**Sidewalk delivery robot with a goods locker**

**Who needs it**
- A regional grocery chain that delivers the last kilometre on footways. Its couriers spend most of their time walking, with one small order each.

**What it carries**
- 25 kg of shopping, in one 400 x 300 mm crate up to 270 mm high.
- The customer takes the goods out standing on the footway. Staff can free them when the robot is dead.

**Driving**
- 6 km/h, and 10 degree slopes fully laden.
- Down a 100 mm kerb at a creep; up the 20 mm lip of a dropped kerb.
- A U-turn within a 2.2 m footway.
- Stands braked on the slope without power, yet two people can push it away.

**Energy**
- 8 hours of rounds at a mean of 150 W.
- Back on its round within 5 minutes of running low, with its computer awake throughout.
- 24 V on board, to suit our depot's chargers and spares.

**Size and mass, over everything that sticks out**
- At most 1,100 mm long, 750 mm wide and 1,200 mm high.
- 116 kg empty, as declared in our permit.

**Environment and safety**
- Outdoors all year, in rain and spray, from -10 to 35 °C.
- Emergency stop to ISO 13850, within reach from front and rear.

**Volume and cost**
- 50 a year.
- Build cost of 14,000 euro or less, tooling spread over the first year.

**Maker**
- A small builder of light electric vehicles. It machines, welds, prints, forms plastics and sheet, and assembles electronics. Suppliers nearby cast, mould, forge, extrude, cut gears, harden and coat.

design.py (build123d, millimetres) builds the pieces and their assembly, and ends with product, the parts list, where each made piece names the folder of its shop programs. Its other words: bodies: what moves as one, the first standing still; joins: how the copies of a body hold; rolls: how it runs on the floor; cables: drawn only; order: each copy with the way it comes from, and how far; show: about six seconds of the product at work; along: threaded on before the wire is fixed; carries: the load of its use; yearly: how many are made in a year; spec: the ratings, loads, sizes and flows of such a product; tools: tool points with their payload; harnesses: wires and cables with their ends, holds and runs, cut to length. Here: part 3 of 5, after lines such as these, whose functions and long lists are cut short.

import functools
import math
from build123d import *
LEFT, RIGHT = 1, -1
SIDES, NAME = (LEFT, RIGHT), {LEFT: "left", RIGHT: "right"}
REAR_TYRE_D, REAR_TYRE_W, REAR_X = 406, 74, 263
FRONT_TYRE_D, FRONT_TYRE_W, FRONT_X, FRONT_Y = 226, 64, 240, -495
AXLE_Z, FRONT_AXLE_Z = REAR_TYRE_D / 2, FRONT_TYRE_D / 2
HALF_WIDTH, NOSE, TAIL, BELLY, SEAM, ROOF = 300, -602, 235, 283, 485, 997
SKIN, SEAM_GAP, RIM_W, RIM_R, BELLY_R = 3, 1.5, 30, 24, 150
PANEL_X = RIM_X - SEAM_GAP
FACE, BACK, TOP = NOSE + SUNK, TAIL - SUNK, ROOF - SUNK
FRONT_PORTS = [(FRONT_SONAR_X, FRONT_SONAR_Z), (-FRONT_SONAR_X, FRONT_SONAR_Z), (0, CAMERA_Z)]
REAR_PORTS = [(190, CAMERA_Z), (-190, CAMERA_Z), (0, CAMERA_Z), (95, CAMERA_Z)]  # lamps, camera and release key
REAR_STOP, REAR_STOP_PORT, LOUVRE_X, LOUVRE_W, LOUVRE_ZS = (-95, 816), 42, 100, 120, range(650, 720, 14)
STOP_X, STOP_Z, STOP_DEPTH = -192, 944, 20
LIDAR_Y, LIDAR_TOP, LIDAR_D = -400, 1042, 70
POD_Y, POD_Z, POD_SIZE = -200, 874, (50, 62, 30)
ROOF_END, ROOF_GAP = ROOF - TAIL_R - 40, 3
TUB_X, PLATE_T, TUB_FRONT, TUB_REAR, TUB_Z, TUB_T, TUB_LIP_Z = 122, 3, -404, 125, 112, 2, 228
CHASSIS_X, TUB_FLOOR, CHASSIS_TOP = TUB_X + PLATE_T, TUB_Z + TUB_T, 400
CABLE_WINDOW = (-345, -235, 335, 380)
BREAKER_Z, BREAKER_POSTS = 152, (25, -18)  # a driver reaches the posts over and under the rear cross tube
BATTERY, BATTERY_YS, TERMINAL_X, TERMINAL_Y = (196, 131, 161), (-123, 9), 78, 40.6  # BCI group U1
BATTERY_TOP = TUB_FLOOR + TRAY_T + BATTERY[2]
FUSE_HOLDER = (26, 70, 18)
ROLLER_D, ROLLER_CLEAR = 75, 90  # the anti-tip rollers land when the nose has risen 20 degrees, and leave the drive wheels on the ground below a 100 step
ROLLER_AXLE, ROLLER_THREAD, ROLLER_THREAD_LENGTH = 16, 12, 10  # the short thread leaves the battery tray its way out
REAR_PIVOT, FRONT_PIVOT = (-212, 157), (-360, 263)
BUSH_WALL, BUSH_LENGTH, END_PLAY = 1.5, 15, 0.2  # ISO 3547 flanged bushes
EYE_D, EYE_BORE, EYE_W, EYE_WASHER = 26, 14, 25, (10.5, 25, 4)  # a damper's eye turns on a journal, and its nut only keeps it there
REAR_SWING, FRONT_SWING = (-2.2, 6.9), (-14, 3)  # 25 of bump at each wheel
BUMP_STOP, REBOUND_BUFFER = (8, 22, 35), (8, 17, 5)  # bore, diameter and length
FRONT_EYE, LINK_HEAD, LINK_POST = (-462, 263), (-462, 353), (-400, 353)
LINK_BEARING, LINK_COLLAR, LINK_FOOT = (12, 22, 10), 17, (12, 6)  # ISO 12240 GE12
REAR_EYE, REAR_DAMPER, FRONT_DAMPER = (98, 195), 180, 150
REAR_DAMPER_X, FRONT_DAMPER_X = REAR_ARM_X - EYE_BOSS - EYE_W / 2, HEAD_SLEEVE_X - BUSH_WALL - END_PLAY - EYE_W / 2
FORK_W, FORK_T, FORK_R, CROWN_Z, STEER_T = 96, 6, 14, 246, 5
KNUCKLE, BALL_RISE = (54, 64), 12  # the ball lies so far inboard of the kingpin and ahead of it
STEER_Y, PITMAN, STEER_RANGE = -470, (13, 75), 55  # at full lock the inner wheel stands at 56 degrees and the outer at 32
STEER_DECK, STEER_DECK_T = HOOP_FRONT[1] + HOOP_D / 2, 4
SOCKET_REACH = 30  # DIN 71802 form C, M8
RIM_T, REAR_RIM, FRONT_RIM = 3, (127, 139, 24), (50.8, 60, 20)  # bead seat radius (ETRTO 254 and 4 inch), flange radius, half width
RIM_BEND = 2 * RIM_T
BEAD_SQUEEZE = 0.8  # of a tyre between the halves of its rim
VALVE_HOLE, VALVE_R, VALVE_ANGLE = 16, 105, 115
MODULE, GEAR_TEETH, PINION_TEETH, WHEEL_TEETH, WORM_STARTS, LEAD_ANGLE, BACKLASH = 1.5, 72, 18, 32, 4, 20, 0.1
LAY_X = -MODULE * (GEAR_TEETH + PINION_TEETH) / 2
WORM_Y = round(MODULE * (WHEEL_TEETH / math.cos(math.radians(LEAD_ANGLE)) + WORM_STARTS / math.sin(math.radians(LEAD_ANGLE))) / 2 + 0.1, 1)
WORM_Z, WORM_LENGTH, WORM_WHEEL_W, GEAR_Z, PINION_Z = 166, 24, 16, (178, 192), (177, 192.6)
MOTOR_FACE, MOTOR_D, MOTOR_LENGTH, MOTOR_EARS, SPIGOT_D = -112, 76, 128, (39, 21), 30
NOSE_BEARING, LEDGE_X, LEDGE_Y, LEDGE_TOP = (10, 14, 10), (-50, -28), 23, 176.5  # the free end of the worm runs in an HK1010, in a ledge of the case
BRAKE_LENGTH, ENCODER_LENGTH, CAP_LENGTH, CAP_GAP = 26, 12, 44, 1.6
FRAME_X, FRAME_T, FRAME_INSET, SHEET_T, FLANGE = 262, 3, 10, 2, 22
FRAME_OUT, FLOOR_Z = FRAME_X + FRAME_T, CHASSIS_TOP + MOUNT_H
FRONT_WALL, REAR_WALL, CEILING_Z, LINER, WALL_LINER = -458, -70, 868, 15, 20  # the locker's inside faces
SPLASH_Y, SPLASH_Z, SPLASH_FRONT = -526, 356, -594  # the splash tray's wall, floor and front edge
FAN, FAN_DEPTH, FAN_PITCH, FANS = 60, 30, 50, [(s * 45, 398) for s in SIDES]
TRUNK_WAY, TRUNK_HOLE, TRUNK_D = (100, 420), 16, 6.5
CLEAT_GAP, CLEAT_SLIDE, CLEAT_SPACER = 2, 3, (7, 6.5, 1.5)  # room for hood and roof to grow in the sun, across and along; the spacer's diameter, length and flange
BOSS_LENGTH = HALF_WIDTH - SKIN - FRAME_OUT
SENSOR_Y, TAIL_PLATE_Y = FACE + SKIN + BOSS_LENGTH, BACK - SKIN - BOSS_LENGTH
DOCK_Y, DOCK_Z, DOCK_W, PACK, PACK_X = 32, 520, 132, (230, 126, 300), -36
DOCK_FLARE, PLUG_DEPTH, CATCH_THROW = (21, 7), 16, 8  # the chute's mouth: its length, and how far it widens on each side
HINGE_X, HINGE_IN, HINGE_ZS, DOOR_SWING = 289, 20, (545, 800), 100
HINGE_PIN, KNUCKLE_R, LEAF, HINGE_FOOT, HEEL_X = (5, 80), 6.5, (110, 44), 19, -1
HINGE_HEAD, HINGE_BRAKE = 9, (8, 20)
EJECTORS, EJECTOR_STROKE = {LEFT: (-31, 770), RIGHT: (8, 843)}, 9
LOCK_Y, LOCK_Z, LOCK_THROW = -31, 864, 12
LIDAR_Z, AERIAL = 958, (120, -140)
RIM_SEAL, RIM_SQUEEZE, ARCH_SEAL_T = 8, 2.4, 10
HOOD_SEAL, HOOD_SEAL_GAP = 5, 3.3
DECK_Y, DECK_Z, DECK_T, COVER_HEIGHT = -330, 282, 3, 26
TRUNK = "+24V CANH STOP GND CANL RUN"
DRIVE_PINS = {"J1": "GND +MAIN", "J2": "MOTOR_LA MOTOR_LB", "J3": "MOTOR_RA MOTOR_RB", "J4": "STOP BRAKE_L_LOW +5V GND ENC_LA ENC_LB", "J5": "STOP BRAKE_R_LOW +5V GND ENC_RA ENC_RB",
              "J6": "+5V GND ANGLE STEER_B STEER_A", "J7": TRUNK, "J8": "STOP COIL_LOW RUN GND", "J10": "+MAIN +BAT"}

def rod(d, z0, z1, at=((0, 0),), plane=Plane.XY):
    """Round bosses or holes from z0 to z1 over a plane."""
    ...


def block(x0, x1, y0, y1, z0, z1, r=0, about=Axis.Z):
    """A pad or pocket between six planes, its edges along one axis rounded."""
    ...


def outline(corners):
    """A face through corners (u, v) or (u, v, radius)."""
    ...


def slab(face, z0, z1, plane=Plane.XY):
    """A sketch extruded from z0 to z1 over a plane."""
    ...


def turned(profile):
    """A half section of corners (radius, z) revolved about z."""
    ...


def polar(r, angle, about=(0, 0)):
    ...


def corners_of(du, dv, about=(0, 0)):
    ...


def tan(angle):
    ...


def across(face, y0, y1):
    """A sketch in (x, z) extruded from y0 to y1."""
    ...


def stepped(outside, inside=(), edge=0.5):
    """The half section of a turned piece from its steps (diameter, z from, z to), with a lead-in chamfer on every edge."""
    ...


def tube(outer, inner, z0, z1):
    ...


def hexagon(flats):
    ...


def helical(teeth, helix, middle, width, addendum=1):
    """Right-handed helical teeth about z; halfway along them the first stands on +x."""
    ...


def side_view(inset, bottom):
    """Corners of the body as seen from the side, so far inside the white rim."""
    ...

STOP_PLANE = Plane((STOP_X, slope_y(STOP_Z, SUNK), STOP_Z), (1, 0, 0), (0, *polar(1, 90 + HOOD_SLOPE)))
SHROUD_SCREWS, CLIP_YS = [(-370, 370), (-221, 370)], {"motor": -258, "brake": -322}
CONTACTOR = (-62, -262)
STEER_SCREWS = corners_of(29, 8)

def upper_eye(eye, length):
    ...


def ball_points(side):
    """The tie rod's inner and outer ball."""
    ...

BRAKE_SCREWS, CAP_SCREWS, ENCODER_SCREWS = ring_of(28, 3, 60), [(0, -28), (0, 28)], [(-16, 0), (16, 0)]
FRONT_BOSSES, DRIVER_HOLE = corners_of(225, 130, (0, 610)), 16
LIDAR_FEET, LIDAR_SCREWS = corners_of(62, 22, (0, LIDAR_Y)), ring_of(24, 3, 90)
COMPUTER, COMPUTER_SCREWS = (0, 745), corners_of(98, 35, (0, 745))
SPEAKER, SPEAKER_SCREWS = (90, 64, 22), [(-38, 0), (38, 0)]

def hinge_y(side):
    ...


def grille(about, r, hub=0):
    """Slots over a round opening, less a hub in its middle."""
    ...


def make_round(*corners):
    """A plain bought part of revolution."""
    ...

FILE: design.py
@functools.cache
def make_link_bearing(inner):
    bore, outside, width = LINK_BEARING
    with BuildPart() as part:
        if inner:
            add(tube(outside, bore, -width / 2, width / 2))
            Sphere(9, mode=Mode.INTERSECT)
        else:
            Cylinder(outside / 2, 7)
            Sphere(9.03, mode=Mode.SUBTRACT)
    return part.part


@functools.cache
def make_shoulder_screw():  # head and shoulder to ISO 7379
    with BuildPart() as part:
        add(turned(stepped([(ROLLER_THREAD, -EYE_W - ROLLER_THREAD_LENGTH, -EYE_W), (ROLLER_AXLE - 0.03, -EYE_W, 0), (24, 0, 11)], edge=0.3)))
        add(slab(hexagon(8), 5, 11), mode=Mode.SUBTRACT)
    return part.part


def damper_stroke(pivot, eye, length, swing):
    """How far the damper shortens and lengthens over the arm's swing."""
    reach, angle = math.dist(pivot, eye), math.degrees(math.atan2(eye[1] - pivot[1], eye[0] - pivot[0]))
    return tuple(sorted(math.dist(polar(reach, angle + a, pivot), upper_eye(eye, length)) - length for a in swing))


REAR_STROKE = damper_stroke(REAR_PIVOT, REAR_EYE, REAR_DAMPER, REAR_SWING)
FRONT_STROKE = damper_stroke(FRONT_PIVOT, FRONT_EYE, FRONT_DAMPER, FRONT_SWING)
SPRING_SEAT, PISTON = 22, 8


def damper_eye(z, d):
    return rod(d, END_PLAY - EYE_W / 2, EYE_W / 2 - END_PLAY, [(0, z)], Plane.YZ)


@functools.cache
def make_damper_body(stroke):
    end = SPRING_SEAT + stroke[1] - stroke[0] + PISTON + REBOUND_BUFFER[2]
    with BuildPart() as part:
        add(turned([(0, 9), (7, 9), (7, 18), (19, 18), (19, SPRING_SEAT), (12.5, SPRING_SEAT), (12.5, end + 14), (4.03, end + 14), (4.03, end), (9, end), (9, SPRING_SEAT), (0, SPRING_SEAT)]))
        add(damper_eye(0, EYE_D))
        add(damper_eye(0, EYE_BORE), mode=Mode.SUBTRACT)
    return part.part


@functools.cache
def make_damper_rod(stroke, length):
    piston, seat = SPRING_SEAT - stroke[0], length - SPRING_SEAT
    with BuildPart() as part:
        add(turned([(0, piston), (8.96, piston), (8.96, piston + PISTON), (4, piston + PISTON), (4, seat), (19, seat), (19, seat + 4), (7, seat + 4), (7, length - 9), (0, length - 9)]))
        add(damper_eye(length, EYE_D))
        add(damper_eye(length, EYE_BORE), mode=Mode.SUBTRACT)
    return part.part


@functools.cache
def make_ball_stud():
    with BuildPart() as part:
        Sphere(6.5)
        add(turned([(0, 0), (3.2, 0), (3.2, 3 - BALL_RISE), (4, 3 - BALL_RISE), (4, -BALL_RISE - 16.5), (0, -BALL_RISE - 16.5)]))
        add(slab(hexagon(11), -BALL_RISE, 3 - BALL_RISE))
    return part.part


@functools.cache
def make_ball_socket():
    with BuildPart() as part:
        Sphere(9.5)
        add(rod(13, 0, SOCKET_REACH, plane=Plane.YZ))
        Sphere(6.55, mode=Mode.SUBTRACT)
        add(turned([(0, 0), (5.4, -3.5), (10, -5), (10, -10), (0, -10)]), mode=Mode.SUBTRACT)
        add(rod(8, SOCKET_REACH - 16, SOCKET_REACH, plane=Plane.YZ), mode=Mode.SUBTRACT)
    return part.part


STEER_DROP = STEER_DECK + STEER_DECK_T - CROWN_Z


def make_steering_motor():
    with BuildPart() as part:
        add(turned([(0, 34), (35, 34, 5), (35, 0), (12, 0), (12, 27 - STEER_DROP), (0, 27 - STEER_DROP)]))
        add(rod(26, -30, 40, [(28, 26)], Plane.YZ))
        add(rod(48, 36, 116, [(28, 26)], Plane.YZ))
        add(rod(16.1, -STEER_DROP, 10), mode=Mode.SUBTRACT)
        add(rod(36.2, 9.9, 22.1), mode=Mode.SUBTRACT)
        add(rod(6, 0, 11, STEER_SCREWS), mode=Mode.SUBTRACT)
    return part.part


def make_steering_shaft():
    with BuildPart() as part:
        add(turned(stepped([(8, -STEER_DROP - 13, 1 - STEER_DROP), (11.98, 1 - STEER_DROP, 26 - STEER_DROP), (16, 26 - STEER_DROP, 10), (36, 10, 22)])))
        add(block(4, 7.5, -1.99, 1.99, 4 - STEER_DROP, 24 - STEER_DROP))
    return part.part


def tyre_section(radius, width, rim, crown):
    """A tyre as it sits between the halves of its rim; crown is the angle at which the tread falls to its shoulders."""
    seat, flange, half = rim
    shoulder, peak = width / 2 - 3, radius + 42 * (1 / math.cos(math.radians(crown)) - 1)
    side = [(seat - BEAD_SQUEEZE, half + BEAD_SQUEEZE, RIM_BEND), (flange, half + 2 + BEAD_SQUEEZE), (flange + 0.4 * (radius - flange), width / 2 + 0.6, 30), (peak - shoulder * tan(crown), shoulder, 16)]
    return side + [(peak, 0, 42)] + [(c[0], -c[1], *c[2:]) for c in reversed(side)]

@functools.cache
def make_rear_tyre():
    radius, blocks, (seat, flange, half) = REAR_TYRE_D / 2, 80, REAR_RIM
    pitch, wall = 360 / blocks, [(seat - BEAD_SQUEEZE, half + BEAD_SQUEEZE, RIM_BEND), (flange, half + 2 + BEAD_SQUEEZE), (radius - 30, REAR_TYRE_W / 2 + 0.6, 30), (radius - 16, 31), (radius - 7, 19.5), (radius - 3.7, 7.2)]
    row = lambda drop, z, shift: Pos(0, 0, z) * outline([polar(radius - drop - deep, (k + shift + along) * pitch) for k in range(blocks) for deep, along in ((2.5, 0), (0, 0.03), (0, 0.77), (2.5, 0.8))])
    with BuildPart() as part:
        add(turned(wall + [(c[0], -c[1], *c[2:]) for c in reversed(wall)]))
        rows = [([(0, -4.8), (0, 4.8)], 0)] + [([(drop, way * z) for drop, z in edge], shift) for way in (-1, 1) for edge, shift in (([(0.6, 7.4), (2.6, 16.8)], 0.5), ([(3.4, 19), (7, 27.5), (15, 32.2)], 0))]
        add([Solid.make_loft([row(drop, z, shift).outer_wire() for drop, z in edge], ruled=True) - rod(2 * radius - 50, -40, 40) for edge, shift in rows], clean=False)
    return part.part


@functools.cache
def make_front_tyre():
    with BuildPart() as part:
        add(turned(tyre_section(FRONT_TYRE_D / 2, FRONT_TYRE_W, FRONT_RIM, 24)))
        for z, drop in ((-17, 7), (-6, 3), (6, 3), (17, 7)):
            add(tube(FRONT_TYRE_D + 4, FRONT_TYRE_D - 2 * drop, z - 1, z + 1), mode=Mode.SUBTRACT)
    return part.part


@functools.cache
def make_drive_motor():
    r, end = MOTOR_D / 2, MOTOR_LENGTH
    with BuildPart() as part:
        add(block(-MOTOR_EARS[0] - 7, MOTOR_EARS[0] + 7, -28, 28, 0, 8, 6))
        add(turned([(0, -5), (SPIGOT_D / 2 - 0.6, -5), (SPIGOT_D / 2 - 0.02, -4.4), (SPIGOT_D / 2 - 0.02, 8), (r, 8), (r, end), (0, end)]))
        add(rod(12.06, -5, end), mode=Mode.SUBTRACT)
        add(rod(53, 18, end - 12), mode=Mode.SUBTRACT)
        add(rod(5.5, 0, 8, corners_of(*MOTOR_EARS)), mode=Mode.SUBTRACT)
        add(rod(4, end - 10, end, BRAKE_SCREWS), mode=Mode.SUBTRACT)
        add(block(r - 3, r + 5, -8, 8, end - 20, end - 8, 3, Axis.X))
    return part.part


@functools.cache
def make_armature():
    worm = MOTOR_FACE - LAY_X
    with BuildPart() as part:
        add(helical(WORM_STARTS, 90 - LEAD_ANGLE, worm, WORM_LENGTH))
        add(turned(stepped([(NOSE_BEARING[0] - 0.04, MOTOR_FACE - LEDGE_X[0] - NOSE_BEARING[2] - 2, worm - WORM_LENGTH / 2)])))
        add(turned(stepped([(12, worm + WORM_LENGTH / 2, 18.1), (20, 18.1, 24), (52, 24, 96), (26, 96, MOTOR_LENGTH - 12.1), (12, MOTOR_LENGTH - 12.1, MOTOR_LENGTH + 20), (6, MOTOR_LENGTH + 20, MOTOR_LENGTH + BRAKE_LENGTH + 8)], edge=0.3)))
    return part.part


@functools.cache
def make_brake():
    with BuildPart() as part:
        add(tube(68, 12.2, 0, BRAKE_LENGTH))
        add(block(30, 43, -3.5, 3.5, 2.5, 9.5, 2, Axis.X))
        add(block(30, 62, -3.5, 3.5, 17, 20))  # release lever
        add(rod(4.5, 0, BRAKE_LENGTH, BRAKE_SCREWS), mode=Mode.SUBTRACT)
        add(rod(4, BRAKE_LENGTH - 9, BRAKE_LENGTH, CAP_SCREWS), mode=Mode.SUBTRACT)
        add(rod(3, BRAKE_LENGTH - 6, BRAKE_LENGTH, ENCODER_SCREWS), mode=Mode.SUBTRACT)
    return part.part


@functools.cache
def make_brake_boot():
    """A ring round the brake, with a tongue through which lead and release lever come out; the cap clamps its flange on the motor."""
    with BuildPart() as part:
        add(block(30, 41, -5.7, 5.7, 0, 23))
        add(turned([(34, 0), (MOTOR_D / 2, 0), (MOTOR_D / 2, 2), (MOTOR_D / 2 - 2, 2), (MOTOR_D / 2 - 2, 4), (34, 4)]))
        add(make_brake(), mode=Mode.SUBTRACT)
    return part.part


@functools.cache
def make_encoder():
    with BuildPart() as part:
        with BuildSketch():
            SlotOverall(40, 10)
        extrude(amount=2)
        add(rod(24, 0, ENCODER_LENGTH))
        add(rod(10, 0, CAP_LENGTH - BRAKE_LENGTH + 4))
        add(rod(6.2, 0, 9), mode=Mode.SUBTRACT)
        add(rod(3.4, 0, 2, ENCODER_SCREWS), mode=Mode.SUBTRACT)
    return part.part


TERMINALS = [(TERMINAL_X, -TERMINAL_Y), (-TERMINAL_X, -TERMINAL_Y)]  # plus, minus


@functools.cache
def make_battery():
    x, y, z = BATTERY
    with BuildPart() as part:
        add(block(-x / 2, x / 2, -y / 2, y / 2, 0, z, 6))
        add(rod(16, z, z + 4, TERMINALS))
        add(rod(6, z - 8, z + 4, TERMINALS), mode=Mode.SUBTRACT)
    return part.part


def make_battery_fuse():
    """Its two flexible leads link the batteries."""
    w, length, h = FUSE_HOLDER
    with BuildPart() as part:
        add(block(-w / 2, w / 2, -length / 2, length / 2, 0, h, 5))
    return part.part


@functools.cache
def make_terminal_boot(post):
    """Grips a post whose top is z = 0, and covers screw and ring terminal; the cable leaves along x."""
    r = post / 2
    with BuildPart() as part:
        add(turned([(0, -4), (r + 2.5, -4), (r + 2.5, 10, 2), (0, 10)]))
        add(block(0, 20, -6.5, 6.5, -4, 9.5, 2, Axis.X))
        add(turned([(0, -4), (r - 0.6, -4), (r - 0.6, -1), (r + 1, -1), (r + 1, 8), (0, 8)]), mode=Mode.SUBTRACT)
        add(block(0, 20, -5, 5, -2.5, 8), mode=Mode.SUBTRACT)
    return part.part


def make_roller():
    r, bore = ROLLER_D / 2, ROLLER_AXLE / 2 + 0.1
    return make_round((bore, 0.3), (12, 0.3), (12, 2), (r, 2, 5), (r, EYE_W - 2, 5), (12, EYE_W - 2), (12, EYE_W - 0.3), (bore, EYE_W - 0.3))


def make_trunk_grommet():
    r, bore = TRUNK_HOLE / 2, TRUNK_D / 2
    return make_round((bore, -SHEET_T - 2), (r + 1.5, -SHEET_T - 2), (r + 1.5, -SHEET_T), (r, -SHEET_T), (r, 0), (r + 3, 0), (r + 2, 2), (bore + 1.5, 5), (bore, 5))


def make_liner_plug():
    """Its ribs grip in liner and bulkhead; they are left out"""
    r, end = DRIVER_HOLE / 2, -WALL_LINER - SHEET_T - 2
    return make_round((0, 0), (r - 1.5, 0), (r - 1.5, end), (r - 0.5, end), (r, end + 1), (r, 0), (r + 4, 0), (r + 3, 1.5), (0, 1.5))


def make_cleat_spacer():
    d, length, flange = CLEAT_SPACER
    return make_round((2.15, 0), (d / 2, 0), (d / 2, length), (6, length), (6, length + flange), (2.15, length + flange))


@functools.cache
def make_fan():
    """It blows toward z = 0, where its lead leaves the hub; impeller and filter mat are left out"""
    with BuildPart() as part:
        add(block(-FAN / 2, FAN / 2, -FAN / 2, FAN / 2, 0, FAN_DEPTH, 4))
        add(tube(FAN - 3, 24, 0, FAN_DEPTH - 2), mode=Mode.SUBTRACT)
        add([slab(slot, FAN_DEPTH - 2, FAN_DEPTH) for slot in grille((0, 0), 27)], mode=Mode.SUBTRACT)
        add(rod(4.5, 0, FAN_DEPTH, corners_of(FAN_PITCH / 2, FAN_PITCH / 2)), mode=Mode.SUBTRACT)
    return part.part


def make_breaker():
    """Its face on z = 0, y up."""
    with BuildPart() as part:
        add(block(-9.5, 9.5, -31.5, 31.5, -47, 0))
        add(block(-8, 8, -18, 18, 0, 3, 2))
        add(slab(outline([(-4, 3), (8, 3), (13, 13, 1), (8, 15, 1)]), -5, 5, Plane.YZ))
        add(rod(3, -6, 0, [(0, -26), (0, 26)]), mode=Mode.SUBTRACT)
        add(rod(12, -51, -47, [(0, y) for y in BREAKER_POSTS]))
        add(rod(6, -51, -39, [(0, y) for y in BREAKER_POSTS]), mode=Mode.SUBTRACT)
    return part.part


def make_box(w, d, h, ears, hole=4.5):
    """A bought unit in a case, standing on z = 0 on a flange with screw holes."""
    reach = max(x for x, y in ears) + 7
    with BuildPart(mode=Mode.PRIVATE) as part:
        add(block(-w / 2, w / 2, -d / 2, d / 2, 0, h, 4))
        add(block(-reach, reach, 4 - d / 2, d / 2 - 4, 0, 2, 3))
        add(rod(hole, 0, 2, ears), mode=Mode.SUBTRACT)
    return part.part


def make_contactor():
    with BuildPart() as part:
        add(make_box(50, 38, 66, [(-33, 0), (33, 0)], 5.5))
        add(rod(12, 66, 70, [(-14, 0), (14, 0)]))
        add(rod(6, 58, 70, [(-14, 0), (14, 0)]), mode=Mode.SUBTRACT)
    return part.part


USB_PORTS = {"front camera": (0, 34), "rear camera": (-24, 34), "right camera": (-48, 34), "left camera": (72, 34)}
LAN_PORTS = {"lidar": (40, 32), "router": (-74, 32)}
POWER_PORT, SOUND_PORT, AERIAL_PORT, ROUTER_PORT = (-36, 30), (70, 36), (20, 34), 28


def make_computer():
    with BuildPart() as part:
        add(make_box(180, 110, 56, corners_of(98, 35)))
        with Locations((0, 0, 56)):
            with GridLocations(10, 0, 16, 1):
                Box(6, 110, 20, mode=Mode.SUBTRACT)
        for x, z in USB_PORTS.values():
            add(block(x - 6.3, x + 6.3, 43, 55, z - 2.6, z + 2.6), mode=Mode.SUBTRACT)
        for x, z in LAN_PORTS.values():
            add(block(x - 6, x + 6, 42, 55, z - 3.5, z + 3.5), mode=Mode.SUBTRACT)
        for (x, z), w, h in ((POWER_PORT, 16.4, 11.4), (SOUND_PORT, 7.6, 6)):
            add(block(x - w / 2, x + w / 2, -55, -48, z - h / 2, z + h / 2), mode=Mode.SUBTRACT)
    return part.part


def make_router():
    with BuildPart() as part:
        add(make_box(100, 90, 30, [(-57, 0), (57, 0)]))
        add(rod(10, 30, 105, corners_of(38, 30)))  # aerials
        for x, w, h in ((ROUTER_PORT, 12, 7), (-ROUTER_PORT, 4.2, 7.2)):
            add(block(x - w / 2, x + w / 2, -45, -32, 15 - h / 2, 15 + h / 2), mode=Mode.SUBTRACT)
    return part.part


def make_charger():
    with BuildPart() as part:
        add(make_box(128, 90, 42, [(-72, 0), (72, 0)]))
        with Locations((0, 0, 42)):
            with GridLocations(0, 10, 1, 8):
                Box(128, 5, 12, mode=Mode.SUBTRACT)
    return part.part


CATCH_X = 0.5 - FRAME_X - PACK_X  # the pack's catch stands this far from its socket end, just inside the side frame


def make_exchange_pack():
    x, y, z = PACK
    with BuildPart() as part:
        add(block(-x, 0, -y / 2, y / 2, 0, z, 10, Axis.X))
        chamfer(part.faces().sort_by(Axis.X)[-1].edges(), 6)
        add(block(-x, 40 - x, -45, 45, 130, 230, 6, Axis.X), mode=Mode.SUBTRACT)
        add(block(-x, 14 - x, -12, 12, 130, 230, 5))  # grip
        add(block(-x, CATCH_X + 10.1, -20, 20, z - 62, z - 15), mode=Mode.SUBTRACT)  # room for the thumb
        add(block(CATCH_X - 0.1, CATCH_X + 10.1, -8.1, 8.1, z - 15, z), mode=Mode.SUBTRACT)
        add(block(-PLUG_DEPTH - 2, 0, -27, 27, 13, 37), mode=Mode.SUBTRACT)  # more play than chute and guide leave
    return part.part


def make_pack_catch():
    """Springs up behind the side frame; the thumb of the hand that takes the grip presses it down."""
    z, x0, x1 = PACK[2], CATCH_X, CATCH_X + 10
    with BuildPart() as part:
        add(across(outline([(x0, z - 62 + CATCH_THROW), (x1, z - 62 + CATCH_THROW), (x1, z), (x0 + 1, z + CATCH_THROW), (x0, z + CATCH_THROW)]), -8, 8))
        add(block(x0, x1, -12, 12, z - 19, z - 15))
        add(block(0.5 - PACK[0], x1, -16, 16, z - 62 + CATCH_THROW, z - 48))
    return part.part


def make_dock_socket():
    with BuildPart() as part:
        add(block(0, 32, -38, 38, 0, 50))
        add(block(-PLUG_DEPTH, 0, -25, 25, 15, 35))
        chamfer(part.faces().sort_by(Axis.X)[0].edges(), 2)
        add(rod(4, 0, 9, [(16, -28), (16, 28)]), mode=Mode.SUBTRACT)
    return part.part


def make_lidar():
    top, r = LIDAR_TOP - LIDAR_Z, LIDAR_D / 2
    with BuildPart() as part:
        add(turned([(0, 0), (r, 0), (r, TOP - LIDAR_Z + 3), (r - 5, TOP - LIDAR_Z + 7), (r - 7, top - 18), (r, top - 17), (r, top, 3), (0, top)]))
        add(rod(4, 0, 9, LIDAR_SCREWS), mode=Mode.SUBTRACT)
    return part.part


def make_lidar_grommet():
    lip, hole = LIDAR_D / 2 - 0.4, LIDAR_D / 2 + 1.5
    return make_round((lip + 1, -SKIN - 2), (hole + 1.5, -SKIN - 2), (hole + 1.5, -SKIN), (hole, -SKIN), (hole, 0), (hole + 4, 0), (hole + 3, 1.5), (lip, 2), (lip, -SKIN))


def make_roof_seal():
    """Stuck inside the end of the roof, whose outer edge lies along x; the rear panel squeezes its lip by a third."""
    lip = -1.5 * ROOF_GAP
    with BuildPart() as part:
        add(slab(outline([(lip, 0), (0, 0), (0, -SKIN), (7, -SKIN), (7, -SKIN - 5), (lip, -SKIN - 5)]), -PANEL_X + 0.6, PANEL_X - 0.6, Plane.YZ))
    return part.part


def make_hood_seal():
    """Stuck under the hood's lip, in the corner at its flange. It presses on the front panel's edge, and rain drips off its nose outside."""
    half = [(PANEL_X - 0.6, 0), (PANEL_X - 0.6, -3), (PANEL_X - 10, -10)]
    with BuildPart() as part:
        add(slab(outline([(0, 0), (-10, 0), (-10, -HOOD_SEAL - 3), (-7, -HOOD_SEAL - 3), (-7, -HOOD_SEAL), (0, -HOOD_SEAL)]), -PANEL_X, PANEL_X, Plane.YZ))
        add(slab(outline(half + [(-x, y) for x, y in reversed(half)]), -10, 0), mode=Mode.INTERSECT)
    return part.part


def make_rim_seal():
    """Stuck inside a white rim from seam to seam; the edges of the dark panels press into it."""
    with BuildPart() as part:
        add(slab(outline(side_view(SKIN, SEAM + SEAM_GAP) + side_view(SKIN + RIM_SEAL, SEAM + SEAM_GAP)[::-1]), 0, RIM_SEAL))
    return part.part


def make_aerial():
    with BuildPart() as part:
        add(turned([(0, 0), (32, 0), (32, 20, 8), (0, 20)]))
        add(rod(4, 0, 9, LIDAR_SCREWS), mode=Mode.SUBTRACT)
    return part.part


def make_release_lock():
    """Its key draws two Bowden cables, which lift the bolts of both latches without power."""
    return make_round((0, -14), (8, -14), (8, 0), (15, 0), (15, 32.4), (14.4, 33), (7.05, 33), (7.05, 12), (11, 12), (11, 4), (0, 4))


def make_key_plug():
    with BuildPart() as part:
        add(turned([(0, 4.1), (10.9, 4.1), (10.9, 11.9), (7, 11.9), (7, 33), (0, 33)]))
        add(block(-1, 1, -4, 4, 15, 33), mode=Mode.SUBTRACT)
    return part.part


def make_hinge_pin():
    """Its knurled head is pressed into the hinge's base, and its brake sleeve into the leaf."""
    d, length = HINGE_PIN
    return make_round(*stepped([(d, -length / 2, LEAF[1] / 2 + 0.3), (HINGE_HEAD, LEAF[1] / 2 + 0.3, length / 2 + 1.5)]))


def jst_socket(pins, z=0):
    """The mouth of a JST PH header in a face that looks down."""
    return block(-pins - 1, pins + 1, -2.4, 2.4, z, z + 5)


@functools.cache
def make_barrel(length, face):
    """A sensor or lamp of 30 across on an M16 x 1 neck; face: its front, as corners (radius, depth)."""
    with BuildPart() as part:
        add(turned([(0, -14), (8, -14), (8, 0), (15, 0), (15, length - 0.6), (14.4, length), *((r, length - z) for r, z in face)]))
        add(jst_socket(3, -14), mode=Mode.SUBTRACT)
    return part.part


SONAR_FACE, CAMERA_FACE, LENS_FACE = ((12.5, 0), (8, 5), (0, 5)), ((11, 0), (8, 3), (6, 1.2), (3, 0.3), (0, 0)), ((11, -2), (6, -3.4), (0, -4))
LAMP_BODY, LAMP_DEPTH = (110, 40, 15), 24


def make_head_lamp():
    with BuildPart() as part:
        with BuildSketch():
            RectangleRounded(*LAMP_BODY)
        extrude(amount=LAMP_DEPTH)
        with Locations((0, 0, LAMP_DEPTH - 3)):
            with GridLocations(16.5, 16.5, 6, 2):
                Cone(2.5, 7.5, 6, mode=Mode.SUBTRACT)
        add(rod(4, 0, 9, [(-40, 0), (40, 0)]), mode=Mode.SUBTRACT)
        add(jst_socket(2), mode=Mode.SUBTRACT)
    return part.part


def make_lamp_lens():
    with BuildPart() as part:
        with BuildSketch():
            RectangleRounded(*LAMP_BODY)
        extrude(amount=2)
    return part.part


def make_card_reader():
    with BuildPart() as part:
        add(block(-30, 30, -20, 20, 0, 23, 3))
        add(rod(4, 0, 9, [(-22, 0), (22, 0)]), mode=Mode.SUBTRACT)
        add(jst_socket(4), mode=Mode.SUBTRACT)
    return part.part


def make_speaker():
    """Its cone looks down through the face on which it stands."""
    w, d, h = SPEAKER
    with BuildPart() as part:
        add(block(-w / 2, w / 2, -d / 2, d / 2, 0, h, 8))
        add(turned([(0, 6), (9, 8), (27, 1), (27, 0), (0, 0)]), mode=Mode.SUBTRACT)
        add(rod(4, 0, 9, SPEAKER_SCREWS), mode=Mode.SUBTRACT)
    return part.part


def make_side_camera():
    """A fisheye camera on an M16 x 1 neck; it looks along +z."""
    return make_round((0, -14), (8, -14), (8, 0), (13, 0), (13, 4), (11, 4), (11, 15, 10.5), (0, 15))


def make_stop_switch():
    return make_round((0, -42), (10.5, -42), (10.5, -14), (11, -14), (11, 0), (15, 0), (15, 8), (13, 10), (6.05, 10), (6.05, 2), (8, 2), (8, -6), (0, -6))


def make_stop_button():
    return make_round((0, -2), (7.9, -2), (7.9, 2), (6, 2), (6, 16), (20, 16), (20, 26, 4), (0, 29))


@functools.cache
def make_lock():
    with BuildPart() as part:
        add(block(0, 27, -14, 14, 0, 58, 2))
        add(block(9.9, 20.1, -5.1, 5.1, 0, 20), mode=Mode.SUBTRACT)
        add(block(9.9, 20.1, -8, 8, 20, 24 + LOCK_THROW), mode=Mode.SUBTRACT)
        add(rod(4, 0, 8, [(0, 8), (0, 50)], Plane.YZ), mode=Mode.SUBTRACT)
        add(Pos(0, 0, 30) * (Plane.YZ * jst_socket(4)), mode=Mode.SUBTRACT)
    return part.part


@functools.cache
def make_lock_bolt():
    with BuildPart() as part:
        add(across(outline([(10, -16), (12, -16), (20, -7), (20, 20), (10, 20)]), -5, 5))
        add(block(10, 20, -7.9, 7.9, 20, 24))
    return part.part


def make_ejector():
    """A spring plunger between two nuts; it pushes the unlatched door out for a finger, and its switch closes only when the door is shut."""
    return make_round((0, -12), (6, -12), (6, 31), (2.8, 31), (2.8, 15 + EJECTOR_STROKE), (4, 15 + EJECTOR_STROKE), (4, 10), (0, 10))


def make_ejector_pin():
    return make_round((0, 11), (3.95, 11), (3.95, 15), (2.75, 15), (2.75, BOSS_LENGTH, 1), (0, BOSS_LENGTH))


def tie_bridge():
    """The cable runs over it along x."""
    return block(-5, 5, -3, 3, 0, 5) - block(-2.8, 2.8, -3, 3, 1.5, 3.5)


@functools.cache
def make_edge_clip():
    with BuildPart() as part:
        add(block(-5, 5, -6, 6, -10, 1.5, 1))
        add(block(-PLATE_T / 2, PLATE_T / 2, -6, 6, -10, 0), mode=Mode.SUBTRACT)
        add(tie_bridge())
    return part.part


@functools.cache
def make_tie_mount():
    with BuildPart() as part:
        add(block(-10, 10, -10, 10, 0, 1.5, 2))
        add(tie_bridge())
    return part.part


# ---------------------------------------------------------------- places

X, Y, Z = Vector(1, 0, 0), Vector(0, 1, 0), Vector(0, 0, 1)
FLIP = Rot(180, 0, 0)


def at(point, z=Z, x=None):
    return Location(Plane(point, x_dir=x, z_dir=z))


def aside(side, x, place, way=1):
    """On one side at a place in the side view, its z outward (way 1) or inward and its x rearward."""
    return at((side * x, *place), X * side * way, Y)


def upright(x0, x1):
    """For a plate drawn in the side view that stands between x0 and x1."""
    return Location(Plane.YZ.offset(min(x0, x1)))


def facing(way, y, place):
    """At a place (x, z) of a wall, its z forward (way -1) or rearward and its y up."""
    return at((place[0], y, place[1]), Y * way, X * -way)


def drive(side, z=0, place=(0, 0)):
    return aside(side, z, (place[0], AXLE_Z + place[1]))


def rear_wheel(side, z=0):
    return drive(side, z) * Rot(0, 0, side * VALVE_ANGLE)


def layshaft(side, z=0):
    return drive(side, z, (LAY_X, 0)) * Rot(0, 0, 180 / PINION_TEETH)


def motor(side, z=0, place=(0, 0)):
    return at((side * WORM_Z, MOTOR_FACE, AXLE_Z + WORM_Y), -Y, Z) * Pos(*place, z)


def kingpin(side, z):
    return Pos(side * FRONT_X, FRONT_Y, z)


def front_wheel(side, z=0):
    return aside(side, FRONT_X + z, (FRONT_Y, FRONT_AXLE_Z))


def tie_way(side):
    inner, outer = ball_points(side)
    return (outer - inner).normalized()


def hinge(side, z):
    return at((side * HINGE_X, hinge_y(side), z), Z, X * side)


def lock(side):
    return at((side * FRAME_OUT, LOCK_Y, LOCK_Z), Z, X * side)


def pod(side):
    return at((side * HALF_WIDTH, POD_Y, POD_Z), X * side, Y * side)


def spot(location, x=0, y=0, z=0):
    return [round(v, 2) for v in (location * Pos(x, y, z)).position]


PIVOTS = (REAR_PIVOT, FRONT_PIVOT)
DAMPERS = ((REAR_DAMPER_X, REAR_EYE, REAR_DAMPER), (FRONT_DAMPER_X, FRONT_EYE, FRONT_DAMPER))
STEERING = Pos(0, STEER_Y, STEER_DECK + STEER_DECK_T)
DECK = Pos(0, DECK_Y, DECK_Z)
STOPS = {"stop button": Location(STOP_PLANE.offset(-STOP_DEPTH)), "rear stop button": facing(1, BACK - SKIN, REAR_STOP)}
DOCK = Pos(PACK_X, DOCK_Y, DOCK_Z)
BREAKER = facing(-1, TUB_FRONT, (0, BREAKER_Z))
BATTERIES = [Pos(0, y, BATTERY_TOP - BATTERY[2]) * Rot(0, 0, turn) for y, turn in zip(BATTERY_YS, (180, 0))]
BATTERY_MIDDLE = sum(BATTERY_YS) / 2
WALL = FRONT_WALL - SHEET_T  # the face that carries the electronics
COMPUTER_PLACE = facing(-1, WALL, COMPUTER)
SPEAKER_PLACE = Pos(0, SENSOR_Y, SPLASH_Z)
FAN_PLACES = {s: facing(1, SPLASH_Y + SHEET_T, p) for s, p in zip(SIDES, FANS)}
LUG = 1  # a ring terminal's thickness
LUG_PLACES = [b * Pos(*t, BATTERY[2] + 4) for b in BATTERIES for t in TERMINALS] + [BREAKER * Pos(0, y, -51) * FLIP for y in BREAKER_POSTS] + [Pos(CONTACTOR[0] + x, CONTACTOR[1], TUB_FLOOR + 70) for x in (14, -14)]
LUG_WAYS = (X, -Y, Y, Y, X, X, X, Y)
FUSE = Pos(10, BATTERY_MIDDLE, BATTERY_TOP + TUB_T)
BARRELS = [facing(-1, SENSOR_Y, p) for p in FRONT_PORTS] + [facing(1, TAIL_PLATE_Y, p) for p in REAR_PORTS]
RELEASE = BARRELS[-1]


# ---------------------------------------------------------------- wiring

# Rails
#   +CELLS, 24 V: two 35 Ah batteries in series through a 60 A fuse, over the tray's plug to the main breaker (harnesses Link, Cells, Battery)
#   +MAIN, 30 A, 85 A for seconds: from the main breaker to the drive board (Battery)
#   +BAT, 30 A: from +MAIN through the contactor to the bridges (Contactor); STOP precharges it through 50 ohm in half a second, and the
#     contactor closes only when it stands within 1 V of STOP
#   +24V, 10 A: from +MAIN through a fuse to the drive board's logic, and on to the body board (Base trunk, Trunk); reversed batteries blow this fuse
#     through the surge diode, and the contactor stays open
#   +24V_AUX, 3 A: fused on the body board; +5V, 1 A, and +3V3: made on each board
#   +24V_PC, 4 A: fused and switched on the body board, which sheds computer, lidar and router when the batteries fall to 22 V
#   CHARGE, 27.6 V, 7 A: from the 24 V exchange pack through the charger (Dock, Left roof), which runs only while the main breaker's
#     auxiliary contact and the dock's pilot contact close its remote loop (Coil, Trunk, Left roof). The pilot makes last and breaks first,
#     so a pack is changed without load; the pack reports charge and temperature by CAN (Left roof)
# Loads
#   drive motors, 15 A, 41 A peak: two BTN8982 half bridges each (Left and Right motor)
#   brakes, 0.4 A, and encoders: low-side switches and timer inputs of the drive board (Left and Right brake)
#   steering motor, 1.3 A, 3 A peak, and its encoder: DRV8871 and an analogue input (Steering)
#   contactor coil, 0.2 A: low-side switch (Coil); either stop button opens STOP, which feeds it and the brakes and enables the bridges (Right roof, Trunk)
#   lamps, latches, fans, sonars, card reader: switches and inputs of the body board (Front, Left and Right sonars, Left and Right roof)
#   SHUT_L, SHUT_R: the bolt's sensor and the ejector's switch in series, closed only with the door shut and latched (Left and Right roof)
#   cameras, lidar, router, GNSS aerial, speaker: ports of the computer, which talks to both boards by CAN

LOFT, CARRIER_BACK, LOOM_X = CEILING_Z + SHEET_T, SENSOR_Y + SHEET_T, 228
TIE_MOUNTS = {
    "plus": (at((TUB_X, -240, 225), -X, Z), "Chassis plate-1"),
    "floor": (at((60, -300, TUB_FLOOR), Z, Y), "Chassis floor-1"),
    "cells": (at((0, 66, BATTERY_TOP + TUB_T), Z, X), "Battery strap-1"),
    "supply": (at((TUB_X, -166, 340), -X, Y), "Chassis plate-1"),
    "contact": (at((-70, -320, TUB_FLOOR), Z, X), "Chassis floor-1"),
    "contactor": (at((-TUB_X, -245, 245), X, Z), "Chassis plate-2"),
    "steering": (at((-TUB_X, -440, 360), X, Y), "Chassis plate-2"),
    "cover": (at((0, DECK_Y + 12, DECK_Z + DECK_T + COVER_HEIGHT), Z, Y), "Controller cover-1"),
    "outlet": (at((-TUB_X, -185, 342), X, Y), "Chassis plate-2"),
    **{f"belly {k + 1}": (at((x, y, FLOOR_Z), -Z, Y), "Body floor-1") for k, (x, y) in enumerate(((165, -215), (165, -330), (TRUNK_WAY[0], -445)))},
    **{f"speaker {k + 1}": (at((40, CARRIER_BACK, z), Y, Z), "Front carrier-1") for k, z in enumerate((465, 610))},
    "trunk": (at((18, WALL, 495), -Y, Z), "Front bulkhead-1"),
    "nose": (at((-25, CARRIER_BACK, 480), Y, Z), "Front carrier-1"),
    "left camera": (at((95, -330, LOFT), Z, Y), "Ceiling-1"),
    "right camera": (at((-32, -330, LOFT), Z, Y), "Ceiling-1"),
    "rear camera": (at((0, -330, LOFT), Z, Y), "Ceiling-1"),
    "aerial": (at((28, -330, LOFT), Z, Y), "Ceiling-1"),
    "eave": (at((0, -90, LOFT), Z, Y), "Ceiling-1"),
    "charge": (at((215, REAR_WALL + SHEET_T, 740), Y, Z), "Rear bulkhead-1"),
    "pack": (at((60, REAR_WALL + SHEET_T, 660), Y, X), "Rear bulkhead-1"),
    **{f"{n} {name}": mount for s, n in NAME.items() for name, mount in {
        "nose": (at((s * 100, CARRIER_BACK, 395), Y, X), "Front carrier-1"),
        "fan": (at((s * 55, WALL, 500), -Y, Z), "Front bulkhead-1"),
        "wall": (at((s * 150, WALL, 565), -Y, X), "Front bulkhead-1"),
        "high": (at((s * 240, CARRIER_BACK, 670), Y, Z), "Front carrier-1"),
        "low": (at((s * 240, CARRIER_BACK, 500), Y, Z), "Front carrier-1"),
        "riser": (at((s * 140, WALL, 710), -Y, Z), "Front bulkhead-1"),
        "brow": (at((s * LOOM_X, WALL, 830), -Y, Z), "Front bulkhead-1"),
        "fore": (at((s * LOOM_X, -410, LOFT), Z, Y), "Ceiling-1"),
        "aft": (at((s * LOOM_X, -110, LOFT), Z, Y), "Ceiling-1"),
        "tail": (at((s * FRAME_X, 90, 870), X * -s, Y), f"{n.title()} side frame-1")}.items()},
}
EDGE_CLIPS = {f"{n} {name}": Pos(s * (TUB_X + PLATE_T / 2), y, CABLE_WINDOW[2]) for s, n in NAME.items() for name, y in CLIP_YS.items()}
COLOURS = {"GND": "black", "+5V": "orange", "STOP": "violet", "CANH": "yellow", "CANL": "green"}


def end(on, by, point, out, **more):
    return {"on": on, "by": by, "at": list(point), "out": list(out), **more}


def ring(k):
    return end(f"Terminal screw-{k}", "ring M6", spot(LUG_PLACES[k - 1]), LUG_WAYS[k - 1], row=list(Plane(LUG_PLACES[k - 1]).z_dir))


def neck_end(on, place, by="JST PH 3"):
    return end(on, by, spot(place, z=-14), -Plane(place).z_dir, row=list(Plane(place).x_dir))


def socket(board, reference, **more):
    return {"board": f"{board} board-1", "ref": reference, "keyed": "branch lengths and coloured sleeves", **more}


def wire(net, start, stop, size, amps):
    colour = COLOURS.get(net, "red" if net[0] == "+" or net == "CHARGE" else "blue" if net.endswith(("LOW", "B")) else "white")
    return [net, start, stop, f"{size} {colour}", amps]


def fan_out(plug, nets, *loads):
    """Wires from the pins of a plug, in their order, to loads (end, number of wires, size, amps)."""
    pins = ((pin + 1, net) for pin, net in enumerate(nets.split()) if net != "-")
    return [wire(net, f"{plug}.{pin}", f"{name}.{k + 1}", size, amps) for name, count, size, amps in loads for k, (pin, net) in zip(range(count), pins)]


def harness(name, after, bundle, ends, runs, wires=(), cables=(), cover=None, **holds):
    for piece, places in (("Tie mount", {key: place for key, (place, on) in TIE_MOUNTS.items()}), ("Edge clip", EDGE_CLIPS)):
        holds |= {key: {"tie": f"{piece}-{k + 1}", "at": spot(place, z=5 + bundle / 2), "along": list(Plane(place).x_dir)} for k, (key, place) in enumerate(places.items()) if any(key in run for run in runs)}
    return {"name": name, "after": after, "ends": ends, "holds": holds, "runs": [{"via": run, "cover": cover} if cover else run for run in runs], "wires": list(wires), "cables": list(cables)}


def data_cable(name, far_end, *way):
    """A ready-made cable from a port of the computer."""
    (x, z), plug, kind, d = (USB_PORTS[name], "USB-A", "USB cable", 3) if name in USB_PORTS else (LAN_PORTS[name], "RJ45", "Cat6", 4)
    ends = {"port": end("Computer-1", plug, spot(COMPUTER_PLACE, x, 55, z), Z, row=list(X), keyed="marked sleeves"), "unit": far_end}
    return harness(name.capitalize(), WIRED, d, ends, [["port", *way, "unit"]], cables=[{"kind": kind, "d": d, "from": "port", "to": "unit", "amps": 0.3}])


HEAVY, MEDIUM, WIRED = "6 mm2 silicone", "2.5 mm2 silicone", f"Tie mount-{len(TIE_MOUNTS)}"
TRAY_PLUG = [75, -15, 335]  # parted from behind before the battery tray slides out
TRUNK_PLUG = [-10, -150, 385]  # parted through the locker's floor before the body is lifted off


def trunk_wires(start, stop):
    """The CAN pair is twisted."""
    return [wire(net, f"{start}.{k + 1}", f"{stop}.{k + 1}", *(("AWG16", 7) if net in ("+24V", "GND") else ("AWG22", 1.1 if net == "STOP" else 0.05))) for k, net in enumerate(TRUNK.split())]

def base_harnesses():
    looms = [
        harness("Contactor", "Terminal screw-8", 5, {"plug": socket("Drive", "J10", after="@controller"), "in": ring(7), "out": ring(8)}, [["plug", 235, [20, -250, 335], [10, -238, 250], "in"], ["plug", 305, [35, -245, 345], [28, -222, 260], [-50, -222, 215], "out"]],
                fan_out("plug", DRIVE_PINS["J10"], ("in", 1, "AWG12 silicone", 30), ("out", 1, "AWG12 silicone", 30))),
        harness("Coil", "@controller", 4, {"plug": socket("Drive", "J8"), "lead": end("Contactor-1", "lead", (CONTACTOR[0] - 25, CONTACTOR[1], TUB_FLOOR + 45), -X),
                                           "breaker": end("Main breaker-1", "spade 2.8", spot(BREAKER, z=-47), Y, row=list(X), pitch=8)},
                [["plug", 160, [-45, -255, 320], [-100, -245, 290], "contactor", 110, "lead"], ["contactor", 180, [-110, -305, 150], "contact", 100, "breaker"]], fan_out("plug", DRIVE_PINS["J8"], ("lead", 2, "AWG22", 0.2), ("breaker", 2, "AWG22", 0.01))),
        harness("Cells", "@batteries", 9, {"red": ring(1), "black": ring(4), "plug": {"by": "SB50", "at": TRAY_PLUG, "out": list(Y), "row": list(X), "mates": "Battery.tray"}},
                [["plug", 140, [45, 80, 310], "cells", 135, "black"], ["cells", 185, [-30, 0, 298], "red"]], fan_out("plug", "+CELLS GND", ("red", 1, HEAVY, 30), ("black", 1, HEAVY, 30))),
        harness("Link", "@batteries", 5.5, {"first": ring(2), "second": ring(3), **{name: end("Battery fuse-1", "lead", spot(FUSE, 0, way * FUSE_HOLDER[1] / 2, FUSE_HOLDER[2] / 2), Y * way) for name, way in (("in", -1), ("out", 1))}},
                [["first", 125, "in"], ["out", 125, "second"]], [wire("+MIDDLE", "first.1", "in.1", HEAVY, 30), wire("+FUSED", "out.1", "second.1", HEAVY, 30)]),
        harness("Battery", "Nose plate screw-4", 9, {"tray": {"by": "SB50", "at": TRAY_PLUG, "out": list(-Y), "row": list(X), "mates": "Cells.plug", "after": "@batteries"}, "plug": socket("Drive", "J1", after="@controller"), "line": ring(5), "load": ring(6)},
                [["tray", 135, "supply", 160, "plus", 190, "line"], ["supply", 170, [30, -215, 320], "plug"], ["plug", 260, [40, -210, 260], [60, -260, 160], "floor", 82, "load"]],
                [wire("+CELLS", "tray.1", "line.1", HEAVY, 30), wire("GND", "tray.2", "plug.1", HEAVY, 30), wire("+MAIN", "load.1", "plug.2", HEAVY, 30)]),
        harness("Steering", "@steering", 5, {"plug": socket("Drive", "J6"), "motor": end("Steering motor-1", "lead", spot(STEERING, *polar(35, 225), 20), (-X - Y).normalized())}, [["plug", 115, "steering", 135, "motor"]],
                fan_out("plug", DRIVE_PINS["J6"], ("motor", 5, "AWG22", 1.3)), cover="braid"),
        harness("Base trunk", "@steering", TRUNK_D, {"board": socket("Drive", "J7"), "plug": {"by": "Deutsch 6", "at": TRUNK_PLUG, "out": list(-X), "row": list(Y), "mates": "Trunk.base"}},
                [["board", 110, [25, -360, 350], "cover", 205, [-20, -265, 335], [-100, -230, 342], "outlet", 120, "plug"]], trunk_wires("board", "plug"), cover="sleeve"),
    ]
    for s, power, signal in ((LEFT, "J2", "J4"), (RIGHT, "J3", "J5")):
        n, top = NAME[s], MOTOR_D / 2 + 5
        looms += [
            harness(f"{n.title()} motor", f"@{n} rear corner", 7.5, {"plug": socket("Drive", power), "stator": end(one(s, "Drive motor stator"), "lead", spot(motor(s), top, 0, MOTOR_LENGTH - 14), Z)},
                    [["plug", 85, f"{n} motor", 95, "stator"]], fan_out("plug", DRIVE_PINS[power], ("stator", 2, MEDIUM, 15)), cover="braid"),
            harness(f"{n.title()} brake", f"@{n} rear corner", 5, {"plug": socket("Drive", signal), "coil": end(one(s, "Brake"), "lead", spot(motor(s), top, 0, MOTOR_LENGTH + 6), Z),
                                                                   "encoder": end(one(s, "Encoder"), "M8 4", spot(motor(s, MOTOR_LENGTH + CAP_LENGTH + 4)), -Y, exit=list(Z))},
                    [["plug", 75, f"{n} brake", 130, "coil"], [f"{n} brake", 125, "encoder"]], fan_out("plug", DRIVE_PINS[signal], ("coil", 2, "AWG24 flex", 0.4), ("encoder", 4, "AWG24 flex", 0.03)), cover="braid"),
        ]
    return looms
